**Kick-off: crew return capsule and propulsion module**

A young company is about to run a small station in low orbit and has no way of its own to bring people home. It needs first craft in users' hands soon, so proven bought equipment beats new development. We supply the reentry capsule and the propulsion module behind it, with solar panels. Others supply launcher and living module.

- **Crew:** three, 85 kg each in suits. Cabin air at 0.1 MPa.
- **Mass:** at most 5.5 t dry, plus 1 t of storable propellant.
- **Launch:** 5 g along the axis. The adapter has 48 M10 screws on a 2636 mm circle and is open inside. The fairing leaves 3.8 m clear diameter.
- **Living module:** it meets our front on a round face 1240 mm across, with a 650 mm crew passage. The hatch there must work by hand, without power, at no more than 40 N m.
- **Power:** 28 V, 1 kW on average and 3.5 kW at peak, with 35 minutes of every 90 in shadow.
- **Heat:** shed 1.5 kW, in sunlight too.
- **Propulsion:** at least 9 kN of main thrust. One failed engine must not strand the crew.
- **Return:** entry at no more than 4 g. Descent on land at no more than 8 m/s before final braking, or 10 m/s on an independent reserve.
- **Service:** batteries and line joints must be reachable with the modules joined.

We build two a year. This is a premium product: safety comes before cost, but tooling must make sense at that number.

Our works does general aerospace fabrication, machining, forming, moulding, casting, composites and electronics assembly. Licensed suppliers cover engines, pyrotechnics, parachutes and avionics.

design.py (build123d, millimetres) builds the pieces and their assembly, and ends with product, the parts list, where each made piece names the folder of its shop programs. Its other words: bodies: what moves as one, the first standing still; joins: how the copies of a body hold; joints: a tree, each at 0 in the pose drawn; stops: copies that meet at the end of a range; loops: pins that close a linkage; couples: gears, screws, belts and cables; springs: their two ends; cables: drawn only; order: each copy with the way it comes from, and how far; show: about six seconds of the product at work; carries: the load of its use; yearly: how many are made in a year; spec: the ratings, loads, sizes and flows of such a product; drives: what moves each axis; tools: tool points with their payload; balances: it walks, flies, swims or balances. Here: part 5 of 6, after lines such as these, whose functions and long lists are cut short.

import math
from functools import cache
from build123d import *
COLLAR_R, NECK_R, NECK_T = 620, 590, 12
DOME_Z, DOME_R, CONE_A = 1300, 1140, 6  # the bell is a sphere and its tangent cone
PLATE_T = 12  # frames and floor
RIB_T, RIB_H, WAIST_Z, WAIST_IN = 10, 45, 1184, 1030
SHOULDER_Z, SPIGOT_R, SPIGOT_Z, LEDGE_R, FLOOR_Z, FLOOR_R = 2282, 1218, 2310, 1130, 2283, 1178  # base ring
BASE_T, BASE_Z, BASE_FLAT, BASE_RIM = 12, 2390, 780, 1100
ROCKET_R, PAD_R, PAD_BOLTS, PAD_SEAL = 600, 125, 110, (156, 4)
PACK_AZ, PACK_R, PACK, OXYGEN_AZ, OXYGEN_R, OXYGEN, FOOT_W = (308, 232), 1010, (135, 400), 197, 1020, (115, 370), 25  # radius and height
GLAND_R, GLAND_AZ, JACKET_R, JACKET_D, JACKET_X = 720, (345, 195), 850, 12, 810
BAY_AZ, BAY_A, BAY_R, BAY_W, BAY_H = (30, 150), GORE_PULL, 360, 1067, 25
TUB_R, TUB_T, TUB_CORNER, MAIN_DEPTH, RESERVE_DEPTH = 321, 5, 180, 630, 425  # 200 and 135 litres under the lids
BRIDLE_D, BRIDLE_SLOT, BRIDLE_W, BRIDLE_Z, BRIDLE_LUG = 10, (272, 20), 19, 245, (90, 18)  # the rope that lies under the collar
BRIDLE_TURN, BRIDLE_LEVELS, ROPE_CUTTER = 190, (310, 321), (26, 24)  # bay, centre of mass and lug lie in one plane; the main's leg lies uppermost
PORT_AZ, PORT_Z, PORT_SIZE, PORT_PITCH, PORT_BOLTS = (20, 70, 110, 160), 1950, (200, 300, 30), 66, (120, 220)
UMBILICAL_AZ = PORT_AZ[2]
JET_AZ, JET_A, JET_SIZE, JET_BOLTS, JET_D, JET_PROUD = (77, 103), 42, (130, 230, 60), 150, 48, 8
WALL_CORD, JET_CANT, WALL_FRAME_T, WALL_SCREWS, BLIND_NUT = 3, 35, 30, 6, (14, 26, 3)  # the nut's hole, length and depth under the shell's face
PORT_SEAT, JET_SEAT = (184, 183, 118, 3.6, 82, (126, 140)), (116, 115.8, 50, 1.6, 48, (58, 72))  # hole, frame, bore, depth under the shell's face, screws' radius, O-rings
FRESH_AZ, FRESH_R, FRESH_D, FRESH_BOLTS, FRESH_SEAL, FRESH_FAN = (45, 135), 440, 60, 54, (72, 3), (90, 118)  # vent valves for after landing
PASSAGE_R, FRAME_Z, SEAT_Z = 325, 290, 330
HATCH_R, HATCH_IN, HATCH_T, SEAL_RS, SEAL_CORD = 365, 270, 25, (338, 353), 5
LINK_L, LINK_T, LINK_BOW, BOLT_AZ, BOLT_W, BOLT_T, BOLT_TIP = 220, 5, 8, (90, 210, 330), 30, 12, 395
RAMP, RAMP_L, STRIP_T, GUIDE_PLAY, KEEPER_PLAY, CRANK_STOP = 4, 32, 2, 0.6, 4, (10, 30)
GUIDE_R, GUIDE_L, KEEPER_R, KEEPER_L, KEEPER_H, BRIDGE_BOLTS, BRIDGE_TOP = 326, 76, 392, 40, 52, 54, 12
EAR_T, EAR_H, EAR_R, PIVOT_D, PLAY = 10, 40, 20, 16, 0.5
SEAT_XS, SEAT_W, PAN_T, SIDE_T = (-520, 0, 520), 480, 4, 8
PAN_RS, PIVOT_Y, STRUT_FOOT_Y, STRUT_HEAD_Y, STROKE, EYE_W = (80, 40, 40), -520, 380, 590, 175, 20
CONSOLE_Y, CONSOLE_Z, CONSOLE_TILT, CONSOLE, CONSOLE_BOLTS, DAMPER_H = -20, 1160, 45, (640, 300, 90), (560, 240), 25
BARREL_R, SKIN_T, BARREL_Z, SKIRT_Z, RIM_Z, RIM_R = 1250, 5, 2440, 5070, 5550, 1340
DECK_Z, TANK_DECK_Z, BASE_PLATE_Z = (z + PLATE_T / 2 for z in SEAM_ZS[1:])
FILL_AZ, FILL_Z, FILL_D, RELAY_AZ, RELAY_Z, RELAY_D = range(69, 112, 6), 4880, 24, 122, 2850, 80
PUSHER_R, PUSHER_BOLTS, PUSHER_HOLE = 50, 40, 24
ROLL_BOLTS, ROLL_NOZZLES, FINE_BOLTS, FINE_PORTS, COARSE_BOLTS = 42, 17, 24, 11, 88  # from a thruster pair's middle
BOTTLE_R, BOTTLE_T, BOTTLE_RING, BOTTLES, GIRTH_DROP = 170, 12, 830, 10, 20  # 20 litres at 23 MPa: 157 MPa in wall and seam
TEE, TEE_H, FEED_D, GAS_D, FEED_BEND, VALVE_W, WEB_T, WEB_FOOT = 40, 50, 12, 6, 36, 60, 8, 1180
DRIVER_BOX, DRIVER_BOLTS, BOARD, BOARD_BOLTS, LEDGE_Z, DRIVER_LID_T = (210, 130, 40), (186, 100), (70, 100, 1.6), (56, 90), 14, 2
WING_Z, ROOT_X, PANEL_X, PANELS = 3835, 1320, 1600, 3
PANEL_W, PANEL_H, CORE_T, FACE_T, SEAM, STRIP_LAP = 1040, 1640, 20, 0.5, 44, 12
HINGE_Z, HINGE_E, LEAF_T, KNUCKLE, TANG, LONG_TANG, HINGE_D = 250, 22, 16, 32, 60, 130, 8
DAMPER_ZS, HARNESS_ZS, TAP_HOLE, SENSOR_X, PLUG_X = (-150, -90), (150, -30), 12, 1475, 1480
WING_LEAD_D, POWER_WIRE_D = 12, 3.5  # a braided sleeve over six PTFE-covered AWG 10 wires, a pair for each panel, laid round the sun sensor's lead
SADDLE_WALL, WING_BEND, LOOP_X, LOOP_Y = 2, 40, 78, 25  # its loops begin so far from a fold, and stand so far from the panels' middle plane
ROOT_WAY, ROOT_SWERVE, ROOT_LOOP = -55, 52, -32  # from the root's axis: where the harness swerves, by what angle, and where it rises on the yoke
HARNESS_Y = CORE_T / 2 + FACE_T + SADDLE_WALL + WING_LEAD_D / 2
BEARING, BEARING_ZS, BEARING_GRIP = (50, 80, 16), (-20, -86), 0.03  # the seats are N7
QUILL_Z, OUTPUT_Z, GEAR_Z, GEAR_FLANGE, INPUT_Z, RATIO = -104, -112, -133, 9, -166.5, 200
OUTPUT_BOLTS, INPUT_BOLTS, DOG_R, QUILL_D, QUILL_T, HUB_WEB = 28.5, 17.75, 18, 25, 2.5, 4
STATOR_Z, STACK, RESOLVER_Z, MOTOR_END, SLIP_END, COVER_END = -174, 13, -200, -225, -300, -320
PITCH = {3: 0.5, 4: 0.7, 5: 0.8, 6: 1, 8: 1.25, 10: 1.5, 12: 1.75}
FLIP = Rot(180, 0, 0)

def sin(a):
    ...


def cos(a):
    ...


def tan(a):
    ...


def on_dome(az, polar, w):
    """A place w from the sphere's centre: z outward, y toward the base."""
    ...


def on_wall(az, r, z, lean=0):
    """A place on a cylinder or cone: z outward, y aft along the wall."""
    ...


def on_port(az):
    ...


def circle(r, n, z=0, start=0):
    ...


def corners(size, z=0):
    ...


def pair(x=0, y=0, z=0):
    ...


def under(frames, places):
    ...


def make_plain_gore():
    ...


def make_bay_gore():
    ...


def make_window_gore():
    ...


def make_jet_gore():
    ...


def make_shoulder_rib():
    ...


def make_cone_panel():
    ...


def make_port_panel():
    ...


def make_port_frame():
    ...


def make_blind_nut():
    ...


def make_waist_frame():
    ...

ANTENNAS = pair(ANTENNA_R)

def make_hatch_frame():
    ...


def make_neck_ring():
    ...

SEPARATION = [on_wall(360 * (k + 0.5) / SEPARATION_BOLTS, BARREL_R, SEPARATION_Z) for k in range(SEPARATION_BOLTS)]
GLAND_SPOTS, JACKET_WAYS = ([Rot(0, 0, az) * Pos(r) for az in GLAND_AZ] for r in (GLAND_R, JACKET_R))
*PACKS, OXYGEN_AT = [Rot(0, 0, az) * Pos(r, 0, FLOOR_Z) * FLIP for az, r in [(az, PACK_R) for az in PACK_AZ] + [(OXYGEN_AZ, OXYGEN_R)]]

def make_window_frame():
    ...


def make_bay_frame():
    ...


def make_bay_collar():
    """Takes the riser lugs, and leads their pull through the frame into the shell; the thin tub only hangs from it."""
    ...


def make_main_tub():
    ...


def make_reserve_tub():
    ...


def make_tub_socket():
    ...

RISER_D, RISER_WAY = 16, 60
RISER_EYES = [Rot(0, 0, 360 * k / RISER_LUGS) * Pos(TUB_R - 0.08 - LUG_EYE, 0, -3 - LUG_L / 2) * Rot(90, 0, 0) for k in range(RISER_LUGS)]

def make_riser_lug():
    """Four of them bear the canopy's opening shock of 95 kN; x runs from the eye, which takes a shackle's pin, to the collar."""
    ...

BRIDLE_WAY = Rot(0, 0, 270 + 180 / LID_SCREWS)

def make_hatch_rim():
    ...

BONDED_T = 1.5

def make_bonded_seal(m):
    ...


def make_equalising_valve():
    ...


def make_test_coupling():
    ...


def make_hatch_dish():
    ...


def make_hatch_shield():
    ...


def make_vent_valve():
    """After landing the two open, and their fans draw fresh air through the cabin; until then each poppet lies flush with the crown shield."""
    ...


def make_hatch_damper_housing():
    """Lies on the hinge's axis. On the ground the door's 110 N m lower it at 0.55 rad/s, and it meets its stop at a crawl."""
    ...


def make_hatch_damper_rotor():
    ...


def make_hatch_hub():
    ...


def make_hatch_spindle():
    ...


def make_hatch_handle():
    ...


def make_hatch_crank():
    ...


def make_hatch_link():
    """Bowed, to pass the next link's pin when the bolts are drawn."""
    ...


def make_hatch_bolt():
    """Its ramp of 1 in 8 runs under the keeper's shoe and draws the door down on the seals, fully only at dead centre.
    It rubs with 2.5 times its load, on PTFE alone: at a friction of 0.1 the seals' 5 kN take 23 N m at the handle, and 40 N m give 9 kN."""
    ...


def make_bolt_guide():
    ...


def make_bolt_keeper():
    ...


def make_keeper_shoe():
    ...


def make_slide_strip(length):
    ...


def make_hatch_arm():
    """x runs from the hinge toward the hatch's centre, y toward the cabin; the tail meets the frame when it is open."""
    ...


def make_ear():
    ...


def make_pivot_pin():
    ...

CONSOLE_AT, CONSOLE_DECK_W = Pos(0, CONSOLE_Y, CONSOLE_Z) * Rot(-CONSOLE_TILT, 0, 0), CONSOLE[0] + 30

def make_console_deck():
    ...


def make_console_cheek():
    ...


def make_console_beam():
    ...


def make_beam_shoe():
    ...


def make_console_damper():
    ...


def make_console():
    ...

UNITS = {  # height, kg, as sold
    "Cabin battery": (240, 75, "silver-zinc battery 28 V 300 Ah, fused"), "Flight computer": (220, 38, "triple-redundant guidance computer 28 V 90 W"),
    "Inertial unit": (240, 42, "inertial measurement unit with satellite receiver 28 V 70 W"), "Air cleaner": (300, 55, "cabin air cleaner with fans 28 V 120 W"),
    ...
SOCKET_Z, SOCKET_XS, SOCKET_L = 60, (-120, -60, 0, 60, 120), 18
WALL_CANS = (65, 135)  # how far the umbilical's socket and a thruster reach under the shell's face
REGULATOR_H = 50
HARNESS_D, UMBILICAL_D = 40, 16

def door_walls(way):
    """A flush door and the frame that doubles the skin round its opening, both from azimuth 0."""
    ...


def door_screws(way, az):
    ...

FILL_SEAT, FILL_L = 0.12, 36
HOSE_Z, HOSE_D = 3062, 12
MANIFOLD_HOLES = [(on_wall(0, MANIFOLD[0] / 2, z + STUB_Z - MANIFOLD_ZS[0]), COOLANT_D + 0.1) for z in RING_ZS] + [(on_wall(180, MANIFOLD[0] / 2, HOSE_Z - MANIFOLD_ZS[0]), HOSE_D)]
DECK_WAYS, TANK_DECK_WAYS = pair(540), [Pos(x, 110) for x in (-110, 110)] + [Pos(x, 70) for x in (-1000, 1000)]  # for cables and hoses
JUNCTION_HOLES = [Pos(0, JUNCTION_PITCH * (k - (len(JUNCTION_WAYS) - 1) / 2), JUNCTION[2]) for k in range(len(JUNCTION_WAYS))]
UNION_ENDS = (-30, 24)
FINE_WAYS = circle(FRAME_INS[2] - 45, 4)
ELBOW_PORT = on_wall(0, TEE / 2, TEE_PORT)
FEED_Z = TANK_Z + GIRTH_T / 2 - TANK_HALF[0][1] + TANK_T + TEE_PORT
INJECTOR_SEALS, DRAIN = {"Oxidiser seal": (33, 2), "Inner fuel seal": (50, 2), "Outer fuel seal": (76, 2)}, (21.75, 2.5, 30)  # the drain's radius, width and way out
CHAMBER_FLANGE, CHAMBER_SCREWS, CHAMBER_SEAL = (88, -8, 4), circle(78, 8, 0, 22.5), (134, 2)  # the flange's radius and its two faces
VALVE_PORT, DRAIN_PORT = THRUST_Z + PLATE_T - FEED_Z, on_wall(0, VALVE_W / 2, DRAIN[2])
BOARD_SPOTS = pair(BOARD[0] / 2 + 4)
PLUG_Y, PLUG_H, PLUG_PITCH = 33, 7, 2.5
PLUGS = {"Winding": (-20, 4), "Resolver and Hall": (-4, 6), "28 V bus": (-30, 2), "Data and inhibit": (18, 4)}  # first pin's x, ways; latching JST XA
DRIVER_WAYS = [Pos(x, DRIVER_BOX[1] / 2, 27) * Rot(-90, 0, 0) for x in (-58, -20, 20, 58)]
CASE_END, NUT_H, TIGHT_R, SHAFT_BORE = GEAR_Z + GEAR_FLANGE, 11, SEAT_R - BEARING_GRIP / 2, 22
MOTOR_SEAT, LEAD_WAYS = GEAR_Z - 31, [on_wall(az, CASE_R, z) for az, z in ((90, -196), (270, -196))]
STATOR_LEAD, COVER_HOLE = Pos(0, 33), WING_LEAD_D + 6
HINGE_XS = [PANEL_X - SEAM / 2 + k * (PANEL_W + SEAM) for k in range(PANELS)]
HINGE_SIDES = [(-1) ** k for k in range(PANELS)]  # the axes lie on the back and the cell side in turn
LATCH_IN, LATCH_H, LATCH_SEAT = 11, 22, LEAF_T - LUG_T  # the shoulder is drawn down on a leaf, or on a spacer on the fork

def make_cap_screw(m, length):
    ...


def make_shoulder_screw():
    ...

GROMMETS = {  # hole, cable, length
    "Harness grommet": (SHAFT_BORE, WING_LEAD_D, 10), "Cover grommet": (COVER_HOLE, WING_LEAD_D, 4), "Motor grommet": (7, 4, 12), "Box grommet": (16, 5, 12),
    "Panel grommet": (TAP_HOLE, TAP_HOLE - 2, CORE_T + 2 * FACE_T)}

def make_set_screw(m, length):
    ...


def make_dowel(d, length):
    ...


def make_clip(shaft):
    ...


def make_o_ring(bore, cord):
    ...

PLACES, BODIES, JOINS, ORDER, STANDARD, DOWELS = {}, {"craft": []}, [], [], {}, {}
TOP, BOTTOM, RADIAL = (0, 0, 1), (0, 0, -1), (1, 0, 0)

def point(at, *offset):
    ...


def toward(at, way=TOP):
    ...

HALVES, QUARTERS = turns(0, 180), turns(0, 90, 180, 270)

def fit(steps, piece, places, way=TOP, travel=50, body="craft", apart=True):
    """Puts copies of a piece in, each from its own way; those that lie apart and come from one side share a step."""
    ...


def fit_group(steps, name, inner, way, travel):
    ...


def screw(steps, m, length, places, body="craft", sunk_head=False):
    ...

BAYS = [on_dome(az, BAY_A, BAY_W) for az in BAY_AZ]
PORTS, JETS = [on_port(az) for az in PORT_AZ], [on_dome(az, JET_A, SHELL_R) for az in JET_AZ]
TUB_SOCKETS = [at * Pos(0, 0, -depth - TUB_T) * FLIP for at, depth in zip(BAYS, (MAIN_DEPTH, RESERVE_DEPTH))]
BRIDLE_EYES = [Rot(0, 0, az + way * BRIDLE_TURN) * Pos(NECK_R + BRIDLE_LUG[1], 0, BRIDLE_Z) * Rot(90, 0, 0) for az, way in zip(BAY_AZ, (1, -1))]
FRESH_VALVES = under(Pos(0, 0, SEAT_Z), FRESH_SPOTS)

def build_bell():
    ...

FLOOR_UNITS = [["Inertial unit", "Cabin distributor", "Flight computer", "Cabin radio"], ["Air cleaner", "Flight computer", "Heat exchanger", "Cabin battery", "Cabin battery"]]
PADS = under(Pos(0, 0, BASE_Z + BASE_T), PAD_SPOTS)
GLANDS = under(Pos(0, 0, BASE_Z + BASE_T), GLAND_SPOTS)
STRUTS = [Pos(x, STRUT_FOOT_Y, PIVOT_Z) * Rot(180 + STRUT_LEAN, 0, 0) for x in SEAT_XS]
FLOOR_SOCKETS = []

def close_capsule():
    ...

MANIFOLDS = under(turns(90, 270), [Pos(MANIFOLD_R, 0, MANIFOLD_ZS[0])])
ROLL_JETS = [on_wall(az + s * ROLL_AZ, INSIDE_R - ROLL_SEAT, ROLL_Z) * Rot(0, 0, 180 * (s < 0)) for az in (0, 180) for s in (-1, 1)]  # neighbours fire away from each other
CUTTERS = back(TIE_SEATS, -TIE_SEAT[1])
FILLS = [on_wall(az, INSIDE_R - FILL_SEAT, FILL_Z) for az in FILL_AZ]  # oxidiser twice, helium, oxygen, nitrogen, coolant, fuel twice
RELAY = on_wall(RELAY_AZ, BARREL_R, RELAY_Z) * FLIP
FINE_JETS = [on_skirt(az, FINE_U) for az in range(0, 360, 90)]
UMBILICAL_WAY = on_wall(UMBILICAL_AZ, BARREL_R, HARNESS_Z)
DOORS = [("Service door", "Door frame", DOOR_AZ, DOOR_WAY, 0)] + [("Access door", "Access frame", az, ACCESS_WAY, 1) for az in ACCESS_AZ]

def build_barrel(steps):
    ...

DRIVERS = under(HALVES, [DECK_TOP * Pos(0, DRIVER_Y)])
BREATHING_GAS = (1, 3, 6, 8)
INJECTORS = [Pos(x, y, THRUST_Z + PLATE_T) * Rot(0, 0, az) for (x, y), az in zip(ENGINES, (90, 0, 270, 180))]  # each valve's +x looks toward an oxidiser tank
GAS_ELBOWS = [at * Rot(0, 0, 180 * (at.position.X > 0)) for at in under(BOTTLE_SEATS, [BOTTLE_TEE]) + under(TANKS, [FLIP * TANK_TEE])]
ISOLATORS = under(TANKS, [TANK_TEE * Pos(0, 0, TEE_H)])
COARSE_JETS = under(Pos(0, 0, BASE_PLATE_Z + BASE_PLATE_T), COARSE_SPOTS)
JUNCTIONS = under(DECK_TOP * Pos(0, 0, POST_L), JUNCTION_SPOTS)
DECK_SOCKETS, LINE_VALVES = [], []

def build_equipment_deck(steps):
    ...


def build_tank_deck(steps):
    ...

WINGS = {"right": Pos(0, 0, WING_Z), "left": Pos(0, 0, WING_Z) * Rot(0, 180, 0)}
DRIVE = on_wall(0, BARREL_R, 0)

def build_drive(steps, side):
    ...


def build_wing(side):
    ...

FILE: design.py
def build_craft():
    build_bell()
    close_capsule()
    module = []
    build_barrel(module)
    build_equipment_deck(module)
    for side in WINGS:
        build_drive(module, side)
    build_tank_deck(module)
    fit_group(ORDER, "propulsion module", module, TOP, 400)
    fit(ORDER, "Separation bolt", SEPARATION, TOP, 60)  # their holes are drilled through both rings together
    for piece, _, az, way, _ in DOORS:
        half = door_walls(way)[0][3] / 2
        fit(ORDER, piece, Rot(0, 0, az - half), (cos(half), sin(half), 0))
        screw(ORDER, 6, 12, door_screws(way, az), sunk_head=True)
    for side in WINGS:
        build_wing(side)


build_craft()

# ================================================================ harness and hoses
CABLES = []
TRAY_Z, AISLE_Z, LANE_X, UMBILICAL_XY, ROUND_CAN = 3470, 1960, 315, (-590, 30), (980, 450)
SUPPLY_DS = (4, 6, 6)  # the tubes to the cabin: breathing gas, coolant there and back
BATTERY_LEAD_D, CABIN_BATTERY_LEAD_D = 12, 8  # three pairs of AWG 10 wires in a sleeve, and one pair in a jacket
BATTERY_XY, BATTERY_TRAY_Z, BATTERY_OUT, BATTERY_PITCH = (575, 40), TRAY_Z + 110, 55, 13  # where the battery leads pass the deck, their level, their way out of a socket and their spacing
SENSOR_BRANCH = (PLUG_X - 50, HARNESS_Y, HARNESS_ZS[0])  # where the sun sensor's lead leaves the wing's harness
WING_LANE_X, WING_DROPS = 400, {"right": 100, "left": 85}  # the wings' cables pass outside the other leads, and drop so far from the regulator's sockets


def cable(d, finish, *corners_on_bodies):
    """Straight runs between corners, each a place or (body, place), bent at four diameters."""
    stations = [c if isinstance(c, tuple) else ("craft", c) for c in corners_on_bodies]
    points, through = [at.position for _, at in stations], []
    for k, (body, _) in enumerate(stations):
        runs = [j for j in (k - 1, k) if 0 <= j < len(points) - 1]
        legs = [points[j + 1] - points[j] for j in runs]
        shares = [0.85 if j in (0, len(points) - 2) else 0.48 for j in runs]  # a run at either end has only one bend
        cut = min([4 * d * tan(legs[0].get_angle(legs[-1]) / 2)] + [share * leg.length for share, leg in zip(shares, legs)])
        for leg, sign in zip(legs[: 2 if cut > 0.5 else 1], (-1, 1)):
            through.append([body, [round(c, 2) for c in points[k] + leg.normalized() * sign * cut], [round(c, 4) for c in leg.normalized()]])
    CABLES.append({"d": d, "finish": finish, "through": through})


def at_level(at, z):
    return Pos(at.position.X, at.position.Y, z)


def lead(socket, level, out=40):
    """From a socket's face up to a wiring level."""
    knee = socket * Pos(0, 0, out)
    return [socket, knee, at_level(knee, level)]


def junction(x, k):
    """Way k of the junction plate on the side of x: 0 and 1 pressurant, 2 and 3 roll feeds, 4 and 5 fills, 6 valves, 7 thrusters, 8 cutters."""
    return JUNCTIONS[x < 0] * JUNCTION_HOLES[k]


def from_aft(way, level):
    return [at_level(way, level), way * Pos(0, 0, UNION_ENDS[1])]


def to_front(way, level):
    """From a junction's other end inward, and up to a wiring level."""
    knee = way * Pos(0, 0, UNION_ENDS[0] - 35)
    return [way * Pos(0, 0, UNION_ENDS[0]), knee, knee * Pos(-110), at_level(knee * Pos(-110), level)]


def wire_panels(side):
    """The harness from the slip ring's rotor to the cells. It hangs free from one body's last point to the next one's first, and twists there."""
    wing, shaft, inner, r = WINGS[side], f"{side} shaft", f"{side} yoke", WING_BEND
    aside = Vector(cos(ROOT_SWERVE), sin(ROOT_SWERVE))
    swerved = Vector(ROOT_X + ROOT_WAY + r * aside.Y, r - r * aside.X)
    way = [(shaft, (BARREL_R + SLIP_END - 1, 0, 0), RADIAL), (shaft, (ROOT_X + ROOT_WAY, 0, 0), RADIAL), (shaft, swerved, aside), (shaft, swerved + (aside + TOP) * r, TOP),
           (inner, (ROOT_X + ROOT_LOOP, LOOP_Y, HARNESS_ZS[0] - r), TOP), (inner, (ROOT_X + ROOT_LOOP + r, LOOP_Y, HARNESS_ZS[0]), RADIAL), (inner, SENSOR_BRANCH, RADIAL)]
    for k, (x, down) in enumerate(zip(HINGE_XS, HINGE_SIDES)):
        outer, middle, across = f"{side} panel {k + 1}", x + (SEAM + PANEL_W) / 2, (0, 0, -down)
        z0, z1 = HARNESS_ZS[::down]
        y, past = (HINGE_E, 0) if down > 0 else (LOOP_Y, LOOP_Y + HINGE_E)  # on the axis; where that lies on the cell side, an S that reaches round the folded panels' edges
        way += [(inner, (x - LOOP_X, HARNESS_Y, z0), RADIAL), (inner, (x + past - r, y, z0), RADIAL), (inner, (x + past, y, z0 - down * r), across),
                (outer, (x - past, y, z1 + down * r), across), (outer, (x - past + r, y, z1), RADIAL), (outer, (x + LOOP_X, HARNESS_Y, z1), RADIAL)]
        branch, inner = middle - 80, outer
        for e, finish in ((-2, "red rubber"), (2, "black rubber")):  # the panel's own pair leaves the sleeve: a single wire to each of the cells' poles
            run = (branch, HARNESS_Y, z1 - down * e), (middle + e, HARNESS_Y, z1 - down * e), (middle + e, HARNESS_Y, 0), (middle + e, -CORE_T / 2 - FACE_T, 0)
            cable(POWER_WIRE_D, finish, *[(outer, wing * Pos(*p)) for p in run])
    way += [(outer, (branch, HARNESS_Y, z1), RADIAL)]  # filler cords keep the sleeve round where pairs have left it
    CABLES.append({"d": WING_LEAD_D, "finish": "black rubber", "through": [[body, point(wing, *p), toward(wing, heading)] for body, p, heading in way]})


def wire_wing(side, regulator, controller, box, level):
    wing, yoke = WINGS[side], f"{side} yoke"
    at = wing * DRIVE
    wire_panels(side)
    cable(3, "black rubber", *[(yoke, wing * Pos(SENSOR_X, HARNESS_Y, z)) for z in (TAP_HOLE / 2 - 1, HARNESS_ZS[0] - 60)], (yoke, wing * Pos(*SENSOR_BRANCH)))
    tail = [at * STATOR_LEAD * Pos(0, 0, z) for z in (SLIP_END + 6, COVER_END - 70)]
    drop = lead(regulator, level, WING_DROPS[side])[::-1]
    cable(WING_LEAD_D, "red rubber", *tail, at_level(tail[-1], level), Pos(math.copysign(WING_LANE_X, at.position.X), drop[0].position.Y, level), *drop)  # the same three pairs
    cable(3, "grey rubber", tail[1] * Pos(0, 0, 4 * WING_LEAD_D), tail[1] * Pos(0, 0, -15), at_level(tail[1] * Pos(0, 0, -15), level + 45), *lead(controller * Pos(8), level + 45)[::-1])  # the sun sensor's branch
    for k, hole in enumerate(LEAD_WAYS):  # the motor's lead, then the resolver's
        clear = at * hole * Pos(0, 0, 30)
        aside = Pos(0, math.copysign(90, clear.position.X)) * clear
        cable(4, "black rubber", at * hole * Pos(0, 0, -23), clear, aside, at_level(aside, level + 10 * k + 10), *lead(box[k], level + 10 * k + 10)[::-1])
    cable(5, "red rubber", *lead(regulator * Pos(10), level + 30), *lead(box[2], level + 30)[::-1])
    cable(4, "grey rubber", *lead(controller, level + 40), *lead(box[3], level + 40)[::-1])


def wire_box(at):
    """Each of the box's four cables fans out to its plug on either board."""
    for way, (x, ways) in zip(DRIVER_WAYS, PLUGS.values()):
        for board in BOARD_SPOTS:
            plug = at * board * Pos(x + PLUG_PITCH * (ways - 1) / 2, PLUG_Y, LEDGE_Z + BOARD[2] + PLUG_H)
            cable(2, "grey rubber", *[at * way * Pos(0, 0, z) for z in (-14, -20)], plug * Pos(0, 0, 12), plug)


def feed_thrusters(valve):
    """From one tank's isolation valve to each thruster pair that lies beside it, so that every pair has a fuel and an oxidiser line."""
    sx, sy = (math.copysign(1, c) for c in tuple(valve.position)[:2])
    outlets, level = iter(under(valve, circle(13, 6, TEE_H))), BASE_PLATE_Z - 130

    def rise():
        outlet = next(outlets)
        return [outlet, at_level(outlet, level)]

    for at in COARSE_JETS:
        if at.position.X * sx > 0:
            port = Pos(0, 8 * sy) * at
            cable(GAS_D, "titanium", *rise(), *([Pos(ROUND_CAN[0] * sx, y * sy, level) for y in (ROUND_CAN[1], -ROUND_CAN[1])] if at.position.Y * sy < 0 else []), at_level(port, level), port)
    for at, hole in zip(FINE_JETS, FINE_WAYS):
        if at.position.X * sx + at.position.Y * sy > 1:
            port, way = at * Pos(0, FINE_PORTS * sx * sy), Pos(5 * sx, 5 * sy) * hole
            cable(4, "titanium", *rise(), at_level(way, level), at_level(way, BASE_PLATE_Z + 60), port * Pos(0, 0, -50), port)
    down = [Pos(1000 * sx, 104 * sy, z) for z in (level, TRAY_Z + 150)]
    union = junction(sx, 2 + (sy > 0))
    cable(4, "titanium", *rise(), *down, *from_aft(union, TRAY_Z + 150))
    for at in ROLL_JETS:  # the line branches after its union
        if at.position.X * sx > 0:
            port = at * Pos(0, 20 * sx * sy, -70) * FLIP
            cable(4, "titanium", *to_front(union, TRAY_Z + 30), *[Pos(545 * sx, 30 * sy, z) for z in (TRAY_Z + 30, 2720)], port * Pos(0, 0, 60), port)
    cable(4, "black rubber", *rise(), *down, *from_aft(junction(sx, 6), TRAY_Z + 150))


def wire_fills(gas, pump):
    """From the fill couplings to the tanks' valves, the gas panel and the pump pack."""
    ends = [[at * Pos(0, 0, -FILL_L), at * Pos(0, 0, -FILL_L - 70)] for at in FILLS]
    for end, k in zip(ends[:2] + ends[-2:], (0, 2, 3, 1)):
        port = ISOLATORS[k] * Pos(0, 0, TEE_H)
        x, y, _ = port.position
        side = math.copysign(1, x)
        round_engines = [Pos(0, 900, FILL_Z), Pos(ROUND_CAN[0] * side, 560, FILL_Z), Pos(ROUND_CAN[0] * side, y, FILL_Z)] if y < 0 else []
        cable(GAS_D, "titanium", *end, *round_engines, at_level(port, FILL_Z), port)
    for k, (end, socket) in enumerate(zip(ends[2:6], (gas[3] * Pos(0, 8), gas[4] * Pos(0, 8), gas[4] * Pos(0, -8), pump[0] * Pos(0, 10)))):
        side = 1 if k < 2 else -1
        way = Pos((985 + 30 * (k % 2)) * side, 100, FILL_Z + 15)
        union = junction(side, 4 + k % 2)
        cable(GAS_D, "stainless steel", *end, Pos(900 * side, 600, FILL_Z + 15), way, at_level(way, TRAY_Z + 130), *from_aft(union, TRAY_Z + 130))
        cable(GAS_D, "stainless steel", *to_front(union, TRAY_Z + 130), *lead(socket, TRAY_Z + 130)[::-1])


def wire_module():
    pump, regulator, *_, controller, gas = DECK_SOCKETS[:6]
    for k, side in enumerate(WINGS):
        wire_wing(side, regulator[1 + k], controller[k], under(DRIVERS[k], under(DRIVER_WAYS, [Pos(0, 0, -14)])), TRAY_Z + 50 * k)
        wire_box(DRIVERS[k])
    for battery in DECK_SOCKETS[2:4] + DECK_SOCKETS[6:]:
        knee = battery[2] * Pos(0, 0, BATTERY_OUT)
        x, y = (math.copysign(v, c) for v, c in zip(BATTERY_XY, knee.position))
        u, v = (math.copysign(BATTERY_PITCH / 2, c) for c in (x, y))
        cable(BATTERY_LEAD_D, "red rubber", battery[2], knee, Pos(x, knee.position.Y, knee.position.Z), Pos(x, y, knee.position.Z), Pos(x, y, BATTERY_TRAY_Z + v),
              *lead(regulator[0] * Pos(u, v), BATTERY_TRAY_Z + v, BATTERY_OUT + v)[::-1])
    for k, load in enumerate((pump, gas, controller)):
        cable(6, "red rubber", *lead(regulator[3] * Rot(0, 0, 120 * k) * Pos(8), TRAY_Z + 140 + 10 * k, 40 + 10 * k), *lead(load[2], TRAY_Z + 140 + 10 * k)[::-1])
    for k, manifold in enumerate(MANIFOLDS):
        port, down = manifold * MANIFOLD_HOLES[-1][0], Pos(-500, 25 - 50 * k, TRAY_Z - 30)
        cable(HOSE_D, "stainless steel", *lead(pump[k], TRAY_Z - 30, 70), down, at_level(down, 2740), at_level(port * Pos(0, 0, 100), 2740), port * Pos(0, 0, 100), port)
    socket, hole = on_port(UMBILICAL_AZ) * Pos(0, PORT_PITCH / 2, JET_PROUD), UMBILICAL_WAY
    cable(UMBILICAL_D, "white rubber", *lead(regulator[4], TRAY_Z + 180, 70), Pos(*UMBILICAL_XY, TRAY_Z + 180), Pos(*UMBILICAL_XY, 2710), hole * Pos(0, 0, -150), hole * Pos(0, 0, 70), socket * Pos(0, 0, 120), socket)
    for k, source in enumerate((gas[0], pump[3], pump[4])):  # breathing gas and the cabin's coolant join the umbilical's bundle
        cable(SUPPLY_DS[k], "stainless steel", *lead(source, TRAY_Z + 160 + 5 * k), Pos(*UMBILICAL_XY, TRAY_Z + 160 + 5 * k), Pos(*UMBILICAL_XY, TRAY_Z + 100))
    cable(4, "grey rubber", *lead(controller[2] * Pos(8), TRAY_Z + 176), Pos(*UMBILICAL_XY, TRAY_Z + 176), Pos(*UMBILICAL_XY, TRAY_Z + 100))  # and so does the data bus
    dish, way = RELAY * Pos(0, 0, 25), Pos(-560, 62, 2760)
    cable(5, "black rubber", dish, dish * Pos(0, 0, 60), at_level(dish * Pos(0, 0, 200), 2760), way, at_level(way, TRAY_Z - 5), *lead(controller[3] * Pos(8), TRAY_Z - 5)[::-1])
    for at in under(CUTTERS, [Pos(0, 0, 30)]):
        way = Pos(math.copysign(1000, at.position.X), 108, at.position.Z)
        run = [way, at_level(way, TRAY_Z + 120)] if at.position.Z > TRAY_Z else [at_level(at * Pos(0, 0, 40), TRAY_Z + 120)]
        cable(3, "black rubber", at, at * Pos(0, 0, 40), *run, *from_aft(junction(at.position.X, 8), TRAY_Z + 120))
    for x in (1, -1):  # the three looms from each junction plate to the controller
        for k, socket in enumerate((controller[3], controller[4], controller[3] * Pos(-8))):
            cable(8, "black rubber", *to_front(junction(x, 6 + k), TRAY_Z + 60 + 10 * k), *lead(socket, TRAY_Z + 60 + 10 * k)[::-1])
    wire_fills(gas, pump)
    ports = under(GAS_ELBOWS, [ELBOW_PORT])
    for k, port in enumerate(ports[:BOTTLES]):
        cable(GAS_D, "stainless steel" if k in BREATHING_GAS else "titanium", *lead(port, TRAY_Z + 190 + 8 * k), *lead(gas[3 + (k in BREATHING_GAS)], TRAY_Z + 190 + 8 * k)[::-1])
    for k, port in enumerate(ports[BOTTLES:]):  # fuel and oxidiser each have a check valve and a port of their own
        union = junction(port.position.X, port.position.Y > 0)
        cable(GAS_D, "titanium", *lead(port, TRAY_Z + 270), *from_aft(union, TRAY_Z + 270))
        cable(GAS_D, "titanium", *to_front(union, TRAY_Z + 90), *lead(gas[1] * Pos(8 - 16 * (k % 2)), TRAY_Z + 90)[::-1])
    for at, valves in zip(ISOLATORS, LINE_VALVES):
        feed_thrusters(at)
        for valve in valves:  # the line valves' leads join that of the isolation valve
            z = at.position.Z + TEE_H / 2
            cable(3, "black rubber", at_level(valve, FEED_Z + TEE / 2 - 3), at_level(valve, z), Pos(at.position.X + math.copysign(TEE / 2, valve.position.X - at.position.X), at.position.Y, z))
    for at, hole in zip(INJECTORS, FINE_WAYS):  # the drains between the valves' seals end behind the base plate
        port, way = at * FLIP * DRAIN_PORT, Rot(0, 0, 0.45) * hole
        cable(4, "titanium", port, port * Pos(0, 0, 70), at_level(way, port.position.Z), at_level(way, BASE_PLATE_Z + 30))
    for at in INJECTORS:  # through the deck beside the webs
        x, y, z = (at * Pos(0, 0, -VALVE_PORT - 25)).position
        way = Pos(math.copysign(110, x or y), math.copysign(110, x or y), z - 15)
        cable(4, "black rubber", Pos(x, y, z), Pos(x, y, z - 15), Pos(x or way.position.X / 2, y or way.position.Y / 2, z - 15), way, at_level(way, TRAY_Z + 280), *from_aft(junction(x or y, 6), TRAY_Z + 280))
    leads = [[at, at_level(at, BASE_PLATE_Z - 100)] for at in COARSE_JETS]
    leads += [[at, at * Pos(0, 0, -50), at_level(hole, BASE_PLATE_Z + 60), at_level(hole, BASE_PLATE_Z - 100)] for at, hole in zip(FINE_JETS, FINE_WAYS)]
    for k, start in enumerate(leads):
        way = HALVES[start[0].position.X < -1] * TANK_DECK_WAYS[3] * Pos(6 * (k - 4), 25)
        x, y = way.position.X, start[0].position.Y
        round_can = [Pos(math.copysign(ROUND_CAN[0], x), math.copysign(ROUND_CAN[1], y), BASE_PLATE_Z - 100)] if abs(y) > 1 else []
        cable(4, "black rubber", *start, *round_can, at_level(way, BASE_PLATE_Z - 100), at_level(way, TRAY_Z + 170), *from_aft(junction(x, 7), TRAY_Z + 170))
    for at in under(ROLL_JETS, [Pos(0, 0, -70) * FLIP]):
        way = Pos(math.copysign(545, at.position.X), math.copysign(55, at.position.Y), 2720)
        cable(4, "black rubber", at, at * Pos(0, 0, 60), way, at_level(way, TRAY_Z - 15), *lead(controller[4], TRAY_Z - 15)[::-1])

def wire_capsule():
    def rise(sockets, k, level):
        """Out of a floor unit to the middle aisle, by the lane between two units if it stands in the outer row."""
        socket = sockets[k]
        knee = socket * Pos(0, 0, 75)
        x, y, z = knee.position
        return [socket, knee] + ([Pos(math.copysign(LANE_X, x), y, z), Pos(math.copysign(LANE_X, x), 0, z), Pos(math.copysign(LANE_X, x), 0, level)] if abs(y) > 300 else [at_level(knee, level)])

    inertial, bus, _, radio, cleaner, _, exchanger, *_ = FLOOR_SOCKETS
    computers = FLOOR_SOCKETS[2], FLOOR_SOCKETS[5]
    for j, computer in enumerate(computers):  # each computer has its own data line to the inertial unit, the radio and the distributor
        for k, unit in enumerate((inertial, radio, bus)):
            level = AISLE_Z + 62 + 5 * (k + 3 * j)
            cable(4, "grey rubber", *rise(computer, (1, 3, 4)[k], level), *rise(unit, j, level)[::-1])
    for at, unit in zip(ANTENNAS, (radio, inertial)):  # the beacon's and the satellite receiver's coaxial leads
        side = math.copysign(1, at.position.X)
        cable(5, "black rubber", at_level(at, FRAME_Z + 20), at_level(at, 420), *[Pos(830 * side, -280, z) for z in (800, AISLE_Z - 6)], Pos(830 * side, 0, AISLE_Z - 6), *rise(unit, 4, AISLE_Z - 6)[::-1])
    for at in under(FRESH_VALVES, [Pos(0, 0, FRESH_FAN[1] - 12)]):
        side = math.copysign(1, at.position.X)
        cable(4, "black rubber", at, at * Pos(0, 0, 40), Pos(500 * side, 0, 476), *[Pos(830 * side, -270, z) for z in (800, AISLE_Z - 12)], Pos(830 * side, 0, AISLE_Z - 12), *rise(bus, 3, AISLE_Z - 12)[::-1])
    for y, finish, unit, k in ((-15, "stainless steel", cleaner, 1), (15, "black rubber", bus, 3)):  # descent oxygen to the air cleaner, and its valve's lead
        top = OXYGEN_AT * Pos(0, y, OXYGEN[1] + REGULATOR_H)
        cable(4, finish, top, top * Pos(0, 0, 40), Pos(-880, y, AISLE_Z - 12), *rise(unit, k, AISLE_Z - 12)[::-1])
    for k, (name, sockets) in enumerate(zip(FLOOR_UNITS[0] + FLOOR_UNITS[1], FLOOR_SOCKETS)):
        if sockets is not bus:
            cable(CABIN_BATTERY_LEAD_D if name == "Cabin battery" else 6, "red rubber", *rise(bus, k % 5, AISLE_Z + 7 * k), *rise(sockets, 2, AISLE_Z + 7 * k)[::-1])
    socket = on_port(UMBILICAL_AZ) * Pos(0, PORT_PITCH / 2, -WALL_CANS[0]) * FLIP
    cable(8, "white rubber", *lead(socket, AISLE_Z - 20), Pos(-LANE_X - 40, 0, AISLE_Z - 20), *rise(bus, 0, AISLE_Z - 20)[::-1])
    for k, unit in enumerate((cleaner, exchanger, exchanger)):  # breathing gas to the air cleaner, coolant to and from the heat exchanger
        level = AISLE_Z - 12 - 7 * k
        cable(SUPPLY_DS[k], "stainless steel", *lead(socket * Pos(8 * k - 8, 12), level), Pos(-LANE_X - 40, 0, level), *rise(unit, (0, 3, 4)[k], level)[::-1])
    for at, socket, side in zip(BAYS, TUB_SOCKETS, (1, -1)):
        knee = socket * Pos(0, 0, 45)
        round_tub = [socket * Pos(0, 0, 25), knee, knee * Pos(0, -TUB_R - 50), Pos(850 * side, 300, 1435)]
        cable(4, "black rubber", *round_tub, Pos(850 * side, 0, AISLE_Z + 4), *rise(bus, 3, AISLE_Z + 4)[::-1])
        for eye in under(at, RISER_EYES):  # the pins of the risers' shackles
            cable(RISER_D, "stainless steel", eye * Pos(0, 0, -RISER_WAY / 2), eye * Pos(0, 0, RISER_WAY / 2))
    for az, at, eye, way, level in zip(BAY_AZ, BAYS, BRIDLE_EYES, (1, -1), BRIDLE_LEVELS):  # the bridles' second legs lie round the neck's foot; the main's lifts off the reserve's
        rope = [at * BRIDLE_WAY * Pos(r, 0, BRIDLE_W) for r in (BRIDLE_SLOT[0] + 15, BAY_R + 20)] + [on_dome(az + 5 + 2 * way, 36, DOME_R + 7)]
        rope += [Rot(0, 0, az + way * a) * Pos(NECK_R + (30 if a < 20 else 10), 0, level) for a in (15, *range(20, BRIDLE_TURN - 19, 10))]
        cable(BRIDLE_D, "stainless steel", *rope, eye * Pos(0, 0, 60 * way), eye * Pos(0, 0, -16 * way))
    jets = [at * Pos(0, PORT_PITCH / 2, -WALL_CANS[1]) * FLIP for az, at in zip(PORT_AZ, PORTS) if az != UMBILICAL_AZ] + under(JETS, [Pos(0, 0, -WALL_CANS[1]) * FLIP])

    def from_pack(side, z):
        x, y, _ = PACKS[side < 0].position
        return [Pos(x + side * PACK[0], y, z), Pos(side * JACKET_X, y, z)]

    for k, at in enumerate(jets):
        side, knee = math.copysign(1, at.position.X), at * Pos(0, 0, 70)
        high, z, low = knee.position.Z < WAIST_Z, AISLE_Z - 10, FLOOR_Z - 70 - 20 * k
        run = [Pos(880 * side, 560, z - 15), Pos(200 * side, 960, z - 15), Pos(200 * side, 960, 900)] if high else [Pos(800, 600, z), Pos(500, 740, z)] if knee.position.Y > 600 else []
        start = Pos(side * JACKET_X, 260 - 40 * k, run[0].position.Z if run else knee.position.Z)
        cable(JACKET_D, "stainless steel", *from_pack(side, low), at_level(start, low), start, *run, knee, at)
        beside = [Pos(0, 0, 12) * Pos(-12 * side) * p for p in (start, *run)]  # the lead to the thruster's valves
        cable(4, "black rubber", *rise(bus, 4, AISLE_Z - 4), Pos(800 * side, 0, AISLE_Z - 4), *beside, knee * Pos(14), at * Pos(14))
    for side, gland, way in zip((1, -1), GLANDS, JACKET_WAYS):  # each pack's fill and dump line, in the jacket that vents its can; the lead to its valves
        cable(JACKET_D, "stainless steel", *from_pack(side, FLOOR_Z - 50), at_level(way, FLOOR_Z - 50), at_level(way, FLOOR_Z + 58), at_level(gland, FLOOR_Z + 58), gland * Pos(0, 0, -BASE_T))
        cable(GAS_D, "stainless steel", gland * Pos(0, 0, -BASE_T), gland * Pos(0, 0, 30))
        cable(4, "black rubber", *from_pack(side, AISLE_Z - 4), Pos(side * JACKET_X, 0, AISLE_Z - 4), *rise(bus, 2, AISLE_Z - 4)[::-1])
    for j, computer in enumerate(computers):
        console = CONSOLE_AT * Pos(CONSOLE[0] / 2, 20 * j - 60, SIDE_T + DAMPER_H + 65) * Rot(0, 90, 0)
        cable(6, "grey rubber", console, console * Pos(0, 0, 540), at_level(console * Pos(0, 0, 540), AISLE_Z), *rise(computer, 0, AISLE_Z)[::-1])
    for k, at in enumerate(STRUTS):  # firing lines of the struts' gas generators
        port = at * on_wall(0, 30, 80)
        cable(4, "black rubber", (f"strut {k + 1}", port), (f"strut {k + 1}", port * Pos(0, 0, 30)), Pos(SEAT_XS[k] + 75, STRUT_FOOT_Y, AISLE_Z + 60), Pos(SEAT_XS[k] + 75, STRUT_FOOT_Y - 60, AISLE_Z - 10), *rise(bus, 4, AISLE_Z - 10)[::-1])
    for k, at in enumerate(under(PADS, [Pos(0, 0, PLATE_T)])):
        bilge = Pos(at.position.X / 40, at.position.Y / 40, FLOOR_Z + 60)
        cable(4, "black rubber", at, *([at_level(at, FLOOR_Z + 60), bilge] if k else []), at_level(bilge, FLOOR_Z - SOCKET_Z), bus[2])


# 28 V bus, 3.5 kW at peak (125 A): each wing gives up to 46 A in three circuits. Each panel (15.4 A) has two AWG 10 wires, two 33 A contacts
#   of the yoke's plug and two 20 A rings of the slip ring to itself, and the circuits first meet in the power regulator, which also
#   takes four battery leads and feeds pump pack, gas panel, propulsion controller, both driver boxes (2 A each, fused) and the umbilical.
# Batteries: each of the module's four leads has three AWG 10 wires to a pole, for 81 A in vacuum; the emergency battery alone gives 36 A, and two
#   main batteries share the peak with 63 A each. Each cabin battery has one AWG 10 pair, for 33 A, and can feed the capsule alone.
# Wing drives: each stepper's two windings (0.5 A a phase) reach the H-bridges of the box's two boards by the motor cable, the resolver
#   the boards' analogue inputs by its own cable; orders and the console's inhibit come by the data cable from the propulsion controller.
#   The sun sensor reaches the propulsion controller by the slip ring's signal rings.
# Engine, line, isolation and thruster valves (1 A each) and the cord cutters (5 A pulses): propulsion controller, which hangs on the
#   umbilical's data bus and has the relay antenna. Capsule: both computers have data lines to inertial unit, radio, console and the cabin
#   distributor, which passes the bus on to the umbilical, feeds the floor units, drives the entry thrusters' and hydrazine packs' valves,
#   the descent oxygen's valve and the vent valves with their fans (1 A each), and fires the parachutes' ejectors, releases and rope cutter,
#   the seat struts and, on the altimeter's word, the landing rockets (5 A pulses).
#   There are no brakes and no stop button. Each cable but the panels' single wires holds both poles; the welded structure is the common earth.
# Hydrazine: tanks, unions and lines lie in welded cans and jackets that are open only to the outside. Each 6 mm line runs inside a 12 mm jacket,
#   from its pack's can to its thruster's, and what leaks vents overboard by the gland. The rest is dumped there, once the base shield has gone.
# The detonating cords that fire separation and shield bolts lie in the two ring joints and are not drawn
# Gas, propellant and coolant tubes are listed as cables. They are welded at tanks and thrusters and have unions at the boxed units and junction plates
wire_module()
wire_capsule()

# ================================================================ materials, finishes and bought parts
SHEET, PLATE, PROFILE, STAINLESS, TITANIUM = "aluminium 5052-H32", "aluminium 6061-T6", "aluminium 6063-T6", "stainless steel 304", "titanium grade 2"
GREY, WHITE, BLACK, DARK, BARE = "#a9abaa paint", "#e8e8e4 paint", "black paint", "#3a3c3c paint", "aluminium"
MADE = {
    (SHEET, BARE): "Plain gore, Bay gore, Window gore, Jet gore, Shoulder rib, Cone panel, Port panel, Waist frame, Hatch dish, Hatch arm, Ear, Main tub, Reserve tub, Console deck, Base dish, Base pad, "
                   "Floor half, Floor web, Riser lug, Seat pan, Seat side, Seat rib, Seat brace, Deck frame, Tank frame, Aft frame, Drive mount, Manifold cap, Equipment deck, Tank deck, Long web, Short web, "
                   "Thrust plate, Driver lid, Beam shoe, Console cheek, Deck rib, Hub cap, Door frame, Access frame, Junction plate",
    (PLATE, BARE): "Hatch frame, Window frame, Bay frame, Hatch rim, Hatch hub, Bolt guide, Bolt keeper, Front stringer, Middle stringer, Aft stringer, Manifold, Driver box, "
                   "Bearing case, Motor case, Drive cover, Console beam, Deck hub, Coolant stub, Tie bush, Tie post, Port frame, Jet frame, Keeper shoe",
    ("aluminium 7075-T6", BARE): "Root fork, Yoke, Hinge leaf, Latch leaf, Stop leaf",
    (PROFILE, BARE): "Base ring, Bay collar",
    (PROFILE, WHITE): "Neck ring, Docking ring, Skirt hoop, Launch ring",
    (PROFILE, BLACK): "Lock band, Front ring",
    (PROFILE, DARK): "Radiator tube",
    (PLATE, WHITE): "Tie seat",
    ("phenolic laminate", GREY): "Bezel, Pane retainer, Crown shield, Shield plug",
    (SHEET, WHITE): "Roll skin, Umbilical skin, Front skin, Drive skin, Radiator skin, Aft skin, Aft radiator skin, Skirt panel, Left drive skin, Left aft skin, Fill skin, Access skin, Service door, Access door, Bridle lug",
    (SHEET, DARK): "Skirt rib",
    (SHEET, BLACK): "Front bulkhead, Yoke sheet, Seam strip",
    (SHEET, "#b9bde6 paint"): "Panel face",
    (STAINLESS, "stainless steel"): "Hatch spindle, Hatch crank, Hatch handle, Hatch bolt, Hatch link, Pivot pin, Strut pin, Root pin, Hinge pin, Output shaft, Rotor hub, Drive dog, Quill, Root quadrant, Base post",
    (STAINLESS, BLACK): "Base plate",
    (STAINLESS, "blackened steel"): "Engine can",
    ("mild steel S235", GREY): "Trim weight",
    (TITANIUM, "titanium"): "Shield carrier, Bottle girth, Bottle dome, Bottle neck dome, Elbow, Tee, Tank girth, Tank half, Diaphragm, Injector, Long feed line, Short feed line",
    ("structural steel S355", "#6f8fb0 paint"): "Sphere girth, Sphere dome, Sphere neck dome, Sphere elbow",
    ("bakelite", GREY): "Side shield, Base shield, Port plate, Jet plate, Bay lid, Shoulder band, Hatch shield",
    ("foam", "#7f8a96 plastic"): "Seat liner",
    ("silicone", "#b0453a plastic"): "Inner gasket, Outer gasket",
    ("stainless spring steel 301", "stainless steel"): "Root spring, Hinge spring",
    ("FR4", "green plastic"): "Driver board"}


def thread(male, d, places, z0, z1, pitch=None):
    return [{"male": male, "d": d, "pitch": pitch or PITCH[d], "from": point(at, 0, 0, z0), "to": point(at, 0, 0, z1)} for at in places]


def bought(name, grams, finish="aluminium", material="aluminium", threads=()):
    return {"bought": name, "grams": grams, "finish": finish, "material": material, **({"threads": threads} if threads else {})}


STEEL = ("steel", "steel")
REDUCER, RESOLVER = "strain wave reducer, hollow unit 25, 200 to 1, 67 N m, bore 29", "frameless dual resolver 87 x 16, bore 25, with Hall zero marks"
MOTOR, SLIP_RING = "frameless stepper motor 85 x 13, two windings, 1.5 degrees, 0.4 N m, 28 V 14 W", "slip ring with terminal cap, bore 25, 6 x 20 A and 12 signals"
STRUT, LATCH, BALL_BEARING = "gas-raised seat shock strut actuator, 175 stroke, 4 kN, self-locking", "sprung lock pin M10x1, hardened taper pin 6, lift 6, 4 kN side load", "angular contact ball bearing 7010, 50 x 80 x 16"
DAMPER, RUBBER = "viscous rotary damper 21 x 60, 15 N m s/rad", ("black rubber", "silicone")
ROOT_BRAKE, DOOR_BRAKE = "viscous rotary damper 28 x 40, stud M6, 45 N m s/rad", "viscous rotary damper 60 x 80 with lever, 200 N m s/rad, 150 N m"
THRUST_CHAMBER, CORK_EPOXY = "thrust chamber with nozzle 2.5 kN, silicide-coated niobium C-103", "two-part cork-filled epoxy insulating compound"
FACE_SEALS = {"Pad seal": PAD_SEAL, "Vent seal": FRESH_SEAL} | {f"{ring} {kind} seal": (bore, WALL_CORD) for kind, seat in (("port", PORT_SEAT), ("jet", JET_SEAT)) for ring, bore in zip(("Inner", "Outer"), seat[-1])}
BOUGHT = {
    **{name: bought(f"hardened dowel pin {d} m6 x {long}, steel, ISO 8734" if long <= 60 else f"hardened ground shaft {d} h6, cut to {long}", round(d * d * long / 162, 1), *STEEL) for name, (d, long) in DOWELS.items()},
    **{name: bought(f"silicone sleeve grommet {hole} x {long:g}, bore {bore}", round((hole**2 - bore**2) * long / 1100, 1), *RUBBER) for name, (hole, bore, long) in GROMMETS.items()},
    **{name: bought(f"silicone O-ring {2 * r - SEAL_CORD} x {SEAL_CORD}, 40 Shore A", 50, *RUBBER) for name, r in zip(("Inner hatch seal", "Outer hatch seal"), SEAL_RS)},
    **{name: bought(f"perfluoroelastomer O-ring {bore} x {cord}", 1, "black rubber", "rubber") for name, (bore, cord) in INJECTOR_SEALS.items()},
    **{name: bought(f"silicone O-ring {bore} x {cord}", round((bore + cord) * cord**2 / 340, 1), *RUBBER) for name, (bore, cord) in FACE_SEALS.items()},
    **{name: bought(f"PTFE-lined bronze slide strip {STRIP_T} x {BOLT_W}, cut to {long}", round(long / 2), "brass", "bronze") for name, long in (("Bolt strip", GUIDE_L), ("Shoe strip", KEEPER_L))},
    "Chamber seal": bought("metal C-ring 134 x 2, silver-plated Inconel 718, 700 C", 6, *STEEL),
    "Bonded seal M16": bought("bonded seal M16, 16.7 x 24 x 1.5, nitrile, 400 bar", 2, *STEEL), "Bonded seal M10": bought("bonded seal M10, 10.7 x 16 x 1.5, nitrile, 400 bar", 1, *STEEL),
    "Equalising valve": bought("pressure equalising valve M16x1.5, bore 8, worked by knob inside and by key outside", 160, *STEEL, thread(True, 16, [Pos()], 0, -HATCH_T - BONDED_T, 1.5)),
    "Test coupling": bought("self-sealing leak test coupling M10", 35, *STEEL, thread(True, 10, [Pos()], 0, -10 - BONDED_T)),
    "Tub socket": bought("hermetic weld-in firing socket 24, aluminium shell", 40), "Seat belt": bought("aramid seat belt 44 with steel ends and quick-release buckle", 450, "grey fabric", "fabric"),
    "Lid screw": bought("shear screw M8x20, notched to part at 3.2 kN", 12, *STEEL, thread(True, 8, [Pos()], 0, -20)),
    "Separation pusher": bought("separation spring pusher, 600 N, 50 stroke", 1100, *STEEL, thread(False, 6, circle(PUSHER_BOLTS, 4), 0, 12)),
    "Isolation valve": bought("latching propellant valve 28 V with fill port and five outlets", 400, "titanium", "titanium"),
    "Cord cutter": bought("pyrotechnic cord cutter M10x1, with anchor for a 6 kN aramid tie", 25, *STEEL, thread(True, 10, [Pos()], 0, -14, 1)), "Sun sensor": bought("analogue sun sensor 30 x 30", 35, "black paint"),
    "Root damper housing": bought(ROOT_BRAKE, 70, "black paint", "aluminium"), "Root damper rotor": bought(ROOT_BRAKE, 50, *STEEL, thread(True, 6, [Pos()], 4, -4)),
    "Hatch damper housing": bought(DOOR_BRAKE, 2100, *STEEL), "Hatch damper rotor": bought(DOOR_BRAKE, 800, *STEEL),
    "Chamber": bought(THRUST_CHAMBER, 3900, DARK, "niobium", thread(False, 6, CHAMBER_SCREWS, *CHAMBER_FLANGE[1:])), "Nozzle": bought(THRUST_CHAMBER, 5900, DARK, "niobium"),
    "Engine blanket": bought("quilted silica blanket 12, 1000 C, sewn to a cone", 900, "white fabric", "fabric"), "Can spacer": bought("alumina spacer tube 12 x 6.6 x 38", 11, "white plastic", "ceramic"),
    "Bulkhead union": bought("bulkhead union for 4 or 6 mm tube, M12x1.5, 40 MPa, keyed by medium", 55, *STEEL, thread(True, 12, [Pos()], 0, UNION_ENDS[0], 1.5)),
    "Bulkhead connector": bought("keyed bulkhead connector M16x1.5, 17 ways, 5 A", 45, *STEEL, thread(True, 16, [Pos()], 0, UNION_ENDS[0], 1.5)),
    "Line valve": bought("latching propellant valve 28 V, bore 10", 280, "titanium", "titanium"),
    "Fill coupling": bought("self-sealing fill and drain valve 24, 23 MPa, keyed by medium, weld-in aluminium shell", 70, WHITE),
    "Hydrazine pack": bought("hydrazine tank pack with fill, dump and latching valves 28 V, 14 kg loaded, in a vented welded can", 30000, *STEEL),
    "Oxygen bottle": bought("oxygen bottle 14 litres, 21 MPa, with regulator, 28 V make-up valve and three suit couplings, filled", 24000, "#6f8fb0 paint", "steel"),
    "Vent valve": bought("post-landing vent valve with fan 28 V 20 W, bore 50, ablator-capped poppet and float", 1400),
    "Flame trap": bought("ceramic honeycomb flame trap 50 x 14", 40, "#a9abaa plastic", "ceramic"), "Rope cutter": bought("pyrotechnic cutter for 10 mm steel rope", 80, *STEEL),
    "Blind nut": bought("weld-in blind nut M6, 14 x 26, aluminium with a steel thread", 10, threads=thread(False, 6, [Pos()], 0, 6 - BLIND_NUT[1])),
    "Shield pusher": bought("separation spring pusher, 1 kN, 50 stroke, weld-on titanium case", 600, "titanium", "titanium"),
    "Line gland": bought("weld-in gland 24 for a jacketed 6 mm line, aluminium shell", 30),
    "Antenna": bought("antenna under a ceramic cap, hermetic stud M16x1.5", 190, WHITE, "steel", thread(True, 16, [Pos()], 0, -20 - BONDED_T, 1.5)),
    "Relay antenna": bought("flush S-band antenna 80 x 25", 220, WHITE),
    "Shield bed": bought("two-part RTV silicone adhesive with primer, 260 C", 30000, "#a9abaa plastic", "silicone"),
    "Shield underlay": bought(CORK_EPOXY, 41000, "#a07850 plastic", "cork"), "Bridle potting": bought(CORK_EPOXY, 15, GREY, "cork"),
    "Shield seal": bought("silicone strip 25 x 2.5", 550, "#a9abaa plastic", "silicone"), "Cradle pad": bought("silicone strip 40 x 3", 1000, *RUBBER),
    "Lid seal": bought("silicone O-ring 656 x 3", 17, *RUBBER),
    "Damper housing": bought(DAMPER, 45, "black paint"), "Damper rotor": bought(DAMPER, 40, "black paint"),
    "Harness plug": bought("keyed connector pair, 6 x 33 A for AWG 10 and 12 signals", 60), "Harness saddle": bought(f"bonded cable clamp {WING_LEAD_D}", 5, "black plastic", "PA6"),
    **{name: bought(text, 1000 * kg, "#c9c4b4 paint") for name, (_, kg, text) in UNITS.items()},
    "Console": bought("crew console with three displays 28 V 60 W", 38000, DARK, threads=thread(False, 8, corners(CONSOLE_BOLTS), 0, 16)),
    "Console damper": bought("vibration mount 44 x 25, M8 stud and M8 hole", 110, "black plastic", "steel", thread(False, 8, [Pos()], 0, 14) + thread(True, 8, [Pos()], DAMPER_H, DAMPER_H + 12)),
    "Entry thruster pair": bought("hydrazine thruster pair 150 N, canted nozzles, in a vented welded can", 5000, *STEEL),
    "Entry thruster": bought("hydrazine thruster 150 N, in a vented welded can", 2600, *STEEL),
    "Umbilical socket": bought("hermetic umbilical socket plate, self-releasing", 4000, *STEEL),
    "Landing rocket": bought("solid landing rocket 30 kN", 9000, *STEEL), "Altimeter": bought("gamma-ray altimeter 28 V 8 W", 7000),
    "Main parachute": bought("main parachute 1200 m2 with pilot, drogue, shackled risers, re-hang bridle with its release, and a 60 kN lid ejector, packed", 98000, "orange plastic", "fabric"),
    "Reserve parachute": bought("reserve parachute 760 m2 with pilot, shackled risers, re-hang bridle with its release, and a 60 kN lid ejector, packed", 66000, "orange plastic", "fabric"),
    "Inner pane": bought("fused silica pane 240 x 20", 1990, "clear", "glass"), "Outer pane": bought("fused silica pane 368 x 12, sun-coated", 2810, "#77797b plastic", "glass"),
    "Link screw": bought("shoulder screw 8 x 6, M6", 10, *STEEL, thread(True, 6, [Pos()], 0, -7)),
    "Shield bolt": bought("explosive shoulder bolt 16 x 17, M12, cap head", 65, *STEEL, thread(True, 12, [Pos()], 0, -18)),
    "Umbilical grommet": bought("silicone grommet 40, bore 16", 18, *RUBBER),
    "Separation bolt": bought("countersunk explosive shoulder bolt 16 x 32, M12", 70, "blackened steel", "steel", thread(True, 12, [Pos()], SPIGOT_R - BARREL_R, SPIGOT_R - BARREL_R - 18)),
    "Strut cylinder": bought(STRUT, 4200, *STEEL), "Strut rod": bought(STRUT, 1300, *STEEL),
    "Roll thruster pair": bought("bipropellant thruster pair 5 N, scarfed nozzles", 900, *STEEL, thread(False, 5, pair(y=ROLL_BOLTS), 0, -12)),
    "Fine thruster pair": bought("bipropellant thruster pair 5 N", 450, WHITE, "steel", thread(False, 5, pair(y=FINE_BOLTS), 0, 12)),
    "Coarse thruster pair": bought("bipropellant thruster pair 150 N", 5200, DARK, "steel", thread(False, 6, pair(y=COARSE_BOLTS), 0, 14)),
    "Engine valve": bought("twin-seat bipropellant solenoid valve 28 V 28 W", 2800, "titanium", "titanium"),
    "Bearing outer ring": bought(BALL_BEARING, 140, *STEEL), "Bearing inner ring": bought(BALL_BEARING, 120, *STEEL),
    "Lock nut": bought("slotted lock nut KM 10, M50x1.5, with locking patch", 140, *STEEL, thread(False, 50, [Pos()], 0, NUT_H, 1.5)),
    "Reducer housing": bought(REDUCER, 1350, *STEEL), "Reducer output": bought(REDUCER, 520, *STEEL, thread(False, 4, circle(OUTPUT_BOLTS, 6, OUTPUT_Z, 30), 0, -10)),
    "Reducer input": bought(REDUCER, 230, *STEEL, thread(False, 3, circle(INPUT_BOLTS, 6, INPUT_Z), 0, 8)),
    "Motor stator": bought(MOTOR, 290, "copper", "steel"), "Motor rotor": bought(MOTOR, 120, *STEEL),
    "Resolver stator": bought(RESOLVER, 330, "copper", "steel"), "Resolver rotor": bought(RESOLVER, 160, *STEEL),
    "Slip ring stator": bought(SLIP_RING, 650), "Slip ring rotor": bought(SLIP_RING, 420, "brass", "brass"),
    "Latch body": bought(LATCH, 11, *STEEL, thread(True, 10, [Pos()], LATCH_SEAT, -LATCH_IN, 1)), "Latch pin": bought(LATCH, 12, *STEEL),
    "Latch spacer": bought("stainless spacer washer 10.5 x 16 x 4", 4, *STEEL),
    "Panel core": bought("aluminium honeycomb core 20 mm, 32 kg/m3, cut to size", 1090), "Tip core": bought("aluminium honeycomb core 20 mm, 32 kg/m3, cut to size, one edge notched", 1090),
    "Cell array": bought("strung gallium arsenide solar cells with cover glass, 28 V 430 W", 2000, "#23279a plastic", "glass")}
PLANNED = {"Output shaft": thread(True, 50, [Pos()], QUILL_Z + 5, BEARING_ZS[1], 1.5)}

PIECES = {name: {"folder": name.lower().replace(" ", "_"), "material": material, "finish": finish, **({"threads": PLANNED[name]} if name in PLANNED else {})}
          for (material, finish), names in MADE.items() for name in names.split(", ")}
PIECES |= BOUGHT | {name: {"bought": standard} for name, standard in STANDARD.items()}


@cache
def built(make, *sizes):
    return make(*sizes)


if __name__ == "__main__":
    assembly = Compound(children=[
        *[at * built(make_hatch_frame) for at in PLACES["Hatch frame"]],  # Hatch frame
        *[at * built(make_bay_gore) for at in PLACES["Bay gore"]],  # Bay gore
        *[at * built(make_jet_gore) for at in PLACES["Jet gore"]],  # Jet gore
        *[at * built(make_plain_gore) for at in PLACES["Plain gore"]],  # Plain gore
        *[at * built(make_window_gore) for at in PLACES["Window gore"]],  # Window gore
        *[at * built(make_shoulder_rib) for at in PLACES["Shoulder rib"]],  # Shoulder rib
        *[at * built(make_port_panel) for at in PLACES["Port panel"]],  # Port panel
        *[at * built(make_cone_panel) for at in PLACES["Cone panel"]],  # Cone panel
        *[at * built(make_waist_frame) for at in PLACES["Waist frame"]],  # Waist frame
        *[at * built(make_window_frame) for at in PLACES["Window frame"]],  # Window frame
        *[at * built(make_bay_frame) for at in PLACES["Bay frame"]],  # Bay frame
        *[at * built(make_bay_collar) for at in PLACES["Bay collar"]],  # Bay collar
        *[at * built(make_neck_ring) for at in PLACES["Neck ring"]],  # Neck ring
        *[at * built(make_hatch_rim) for at in PLACES["Hatch rim"]],  # Hatch rim
        *[at * built(make_hatch_dish) for at in PLACES["Hatch dish"]],  # Hatch dish
        *[at * built(make_hatch_hub) for at in PLACES["Hatch hub"]],  # Hatch hub
        *[at * built(make_hatch_arm) for at in PLACES["Hatch arm"]],  # Hatch arm
        *[at * built(make_hatch_shield) for at in PLACES["Hatch shield"]],  # Hatch shield
        *[at * built(make_hatch_damper_housing) for at in PLACES["Hatch damper housing"]],  # Hatch damper housing
        *[at * built(make_hatch_damper_rotor) for at in PLACES["Hatch damper rotor"]],  # Hatch damper rotor
        *[at * built(make_o_ring, 2 * SEAL_RS[0] - SEAL_CORD, SEAL_CORD) for at in PLACES["Inner hatch seal"]],  # Inner hatch seal
        *[at * built(make_o_ring, 2 * SEAL_RS[1] - SEAL_CORD, SEAL_CORD) for at in PLACES["Outer hatch seal"]],  # Outer hatch seal
        *[at * built(make_bonded_seal, 16) for at in PLACES["Bonded seal M16"]],  # Bonded seal M16
        *[at * built(make_equalising_valve) for at in PLACES["Equalising valve"]],  # Equalising valve
        *[at * built(make_bonded_seal, 10) for at in PLACES["Bonded seal M10"]],  # Bonded seal M10
        *[at * built(make_test_coupling) for at in PLACES["Test coupling"]],  # Test coupling
        *[at * built(make_dowel, 10, 30) for at in PLACES["Dowel 10x30"]],  # Dowel 10x30
        *[at * built(make_hatch_spindle) for at in PLACES["Hatch spindle"]],  # Hatch spindle
        *[at * built(make_hatch_crank) for at in PLACES["Hatch crank"]],  # Hatch crank
        *[at * built(make_o_ring, 20, 3) for at in PLACES["Spindle seal"]],  # Spindle seal
        *[at * built(make_hatch_bolt) for at in PLACES["Hatch bolt"]],  # Hatch bolt
        *[at * built(make_bolt_guide) for at in PLACES["Bolt guide"]],  # Bolt guide
        *[at * built(make_hatch_link) for at in PLACES["Hatch link"]],  # Hatch link
        *[at * built(make_shoulder_screw) for at in PLACES["Link screw"]],  # Link screw
        *[at * built(make_hatch_handle) for at in PLACES["Hatch handle"]],  # Hatch handle
        *[at * built(make_set_screw, 8, 12) for at in PLACES["Set screw"]],  # Set screw
        *[at * built(make_cap_screw, 8, 40) for at in PLACES["Screw M8x40"]],  # Screw M8x40
        *[at * built(make_slide_strip, GUIDE_L) for at in PLACES["Bolt strip"]],  # Bolt strip
        *[at * built(make_ear) for at in PLACES["Ear"]],  # Ear
        *[at * built(make_pivot_pin) for at in PLACES["Pivot pin"]],  # Pivot pin
        *[at * built(make_clip, PIVOT_D) for at in PLACES["E-clip 12"]],  # E-clip 12
        *[at * built(make_bolt_keeper) for at in PLACES["Bolt keeper"]],  # Bolt keeper
        *[at * built(make_keeper_shoe) for at in PLACES["Keeper shoe"]],  # Keeper shoe
        *[at * built(make_slide_strip, KEEPER_L) for at in PLACES["Shoe strip"]],  # Shoe strip
        *[at * built(make_cap_screw, 6, 20) for at in PLACES["Screw M6x20"]],  # Screw M6x20
        *[at * built(make_cap_screw, 8, 80) for at in PLACES["Screw M8x80"]],  # Screw M8x80
        *[at * built(make_o_ring, *FRESH_SEAL) for at in PLACES["Vent seal"]],  # Vent seal
        *[at * built(make_vent_valve) for at in PLACES["Vent valve"]],  # Vent valve
        *[at * built(make_main_tub) for at in PLACES["Main tub"]],  # Main tub
        *[at * built(make_tub_socket) for at in PLACES["Tub socket"]],  # Tub socket
        *[at * built(make_riser_lug) for at in PLACES["Riser lug"]],  # Riser lug
        *[at * built(make_reserve_tub) for at in PLACES["Reserve tub"]],  # Reserve tub
        *[at * built(make_console) for at in PLACES["Console"]],  # Console
        *[at * built(make_console_damper) for at in PLACES["Console damper"]],  # Console damper
        *[at * built(make_console_deck) for at in PLACES["Console deck"]],  # Console deck
        *[at * built(make_console_cheek) for at in PLACES["Console cheek"]],  # Console cheek
        *[at * built(make_console_beam) for at in PLACES["Console beam"]],  # Console beam
        *[at * built(make_beam_shoe) for at in PLACES["Beam shoe"]],  # Beam shoe
        *[at * built(make_cap_screw, 8, 20) for at in PLACES["Screw M8x20"]],  # Screw M8x20
        *[at * built(make_port_frame) for at in PLACES["Port frame"]],  # Port frame
        *[at * built(make_blind_nut) for at in PLACES["Blind nut"]],  # Blind nut
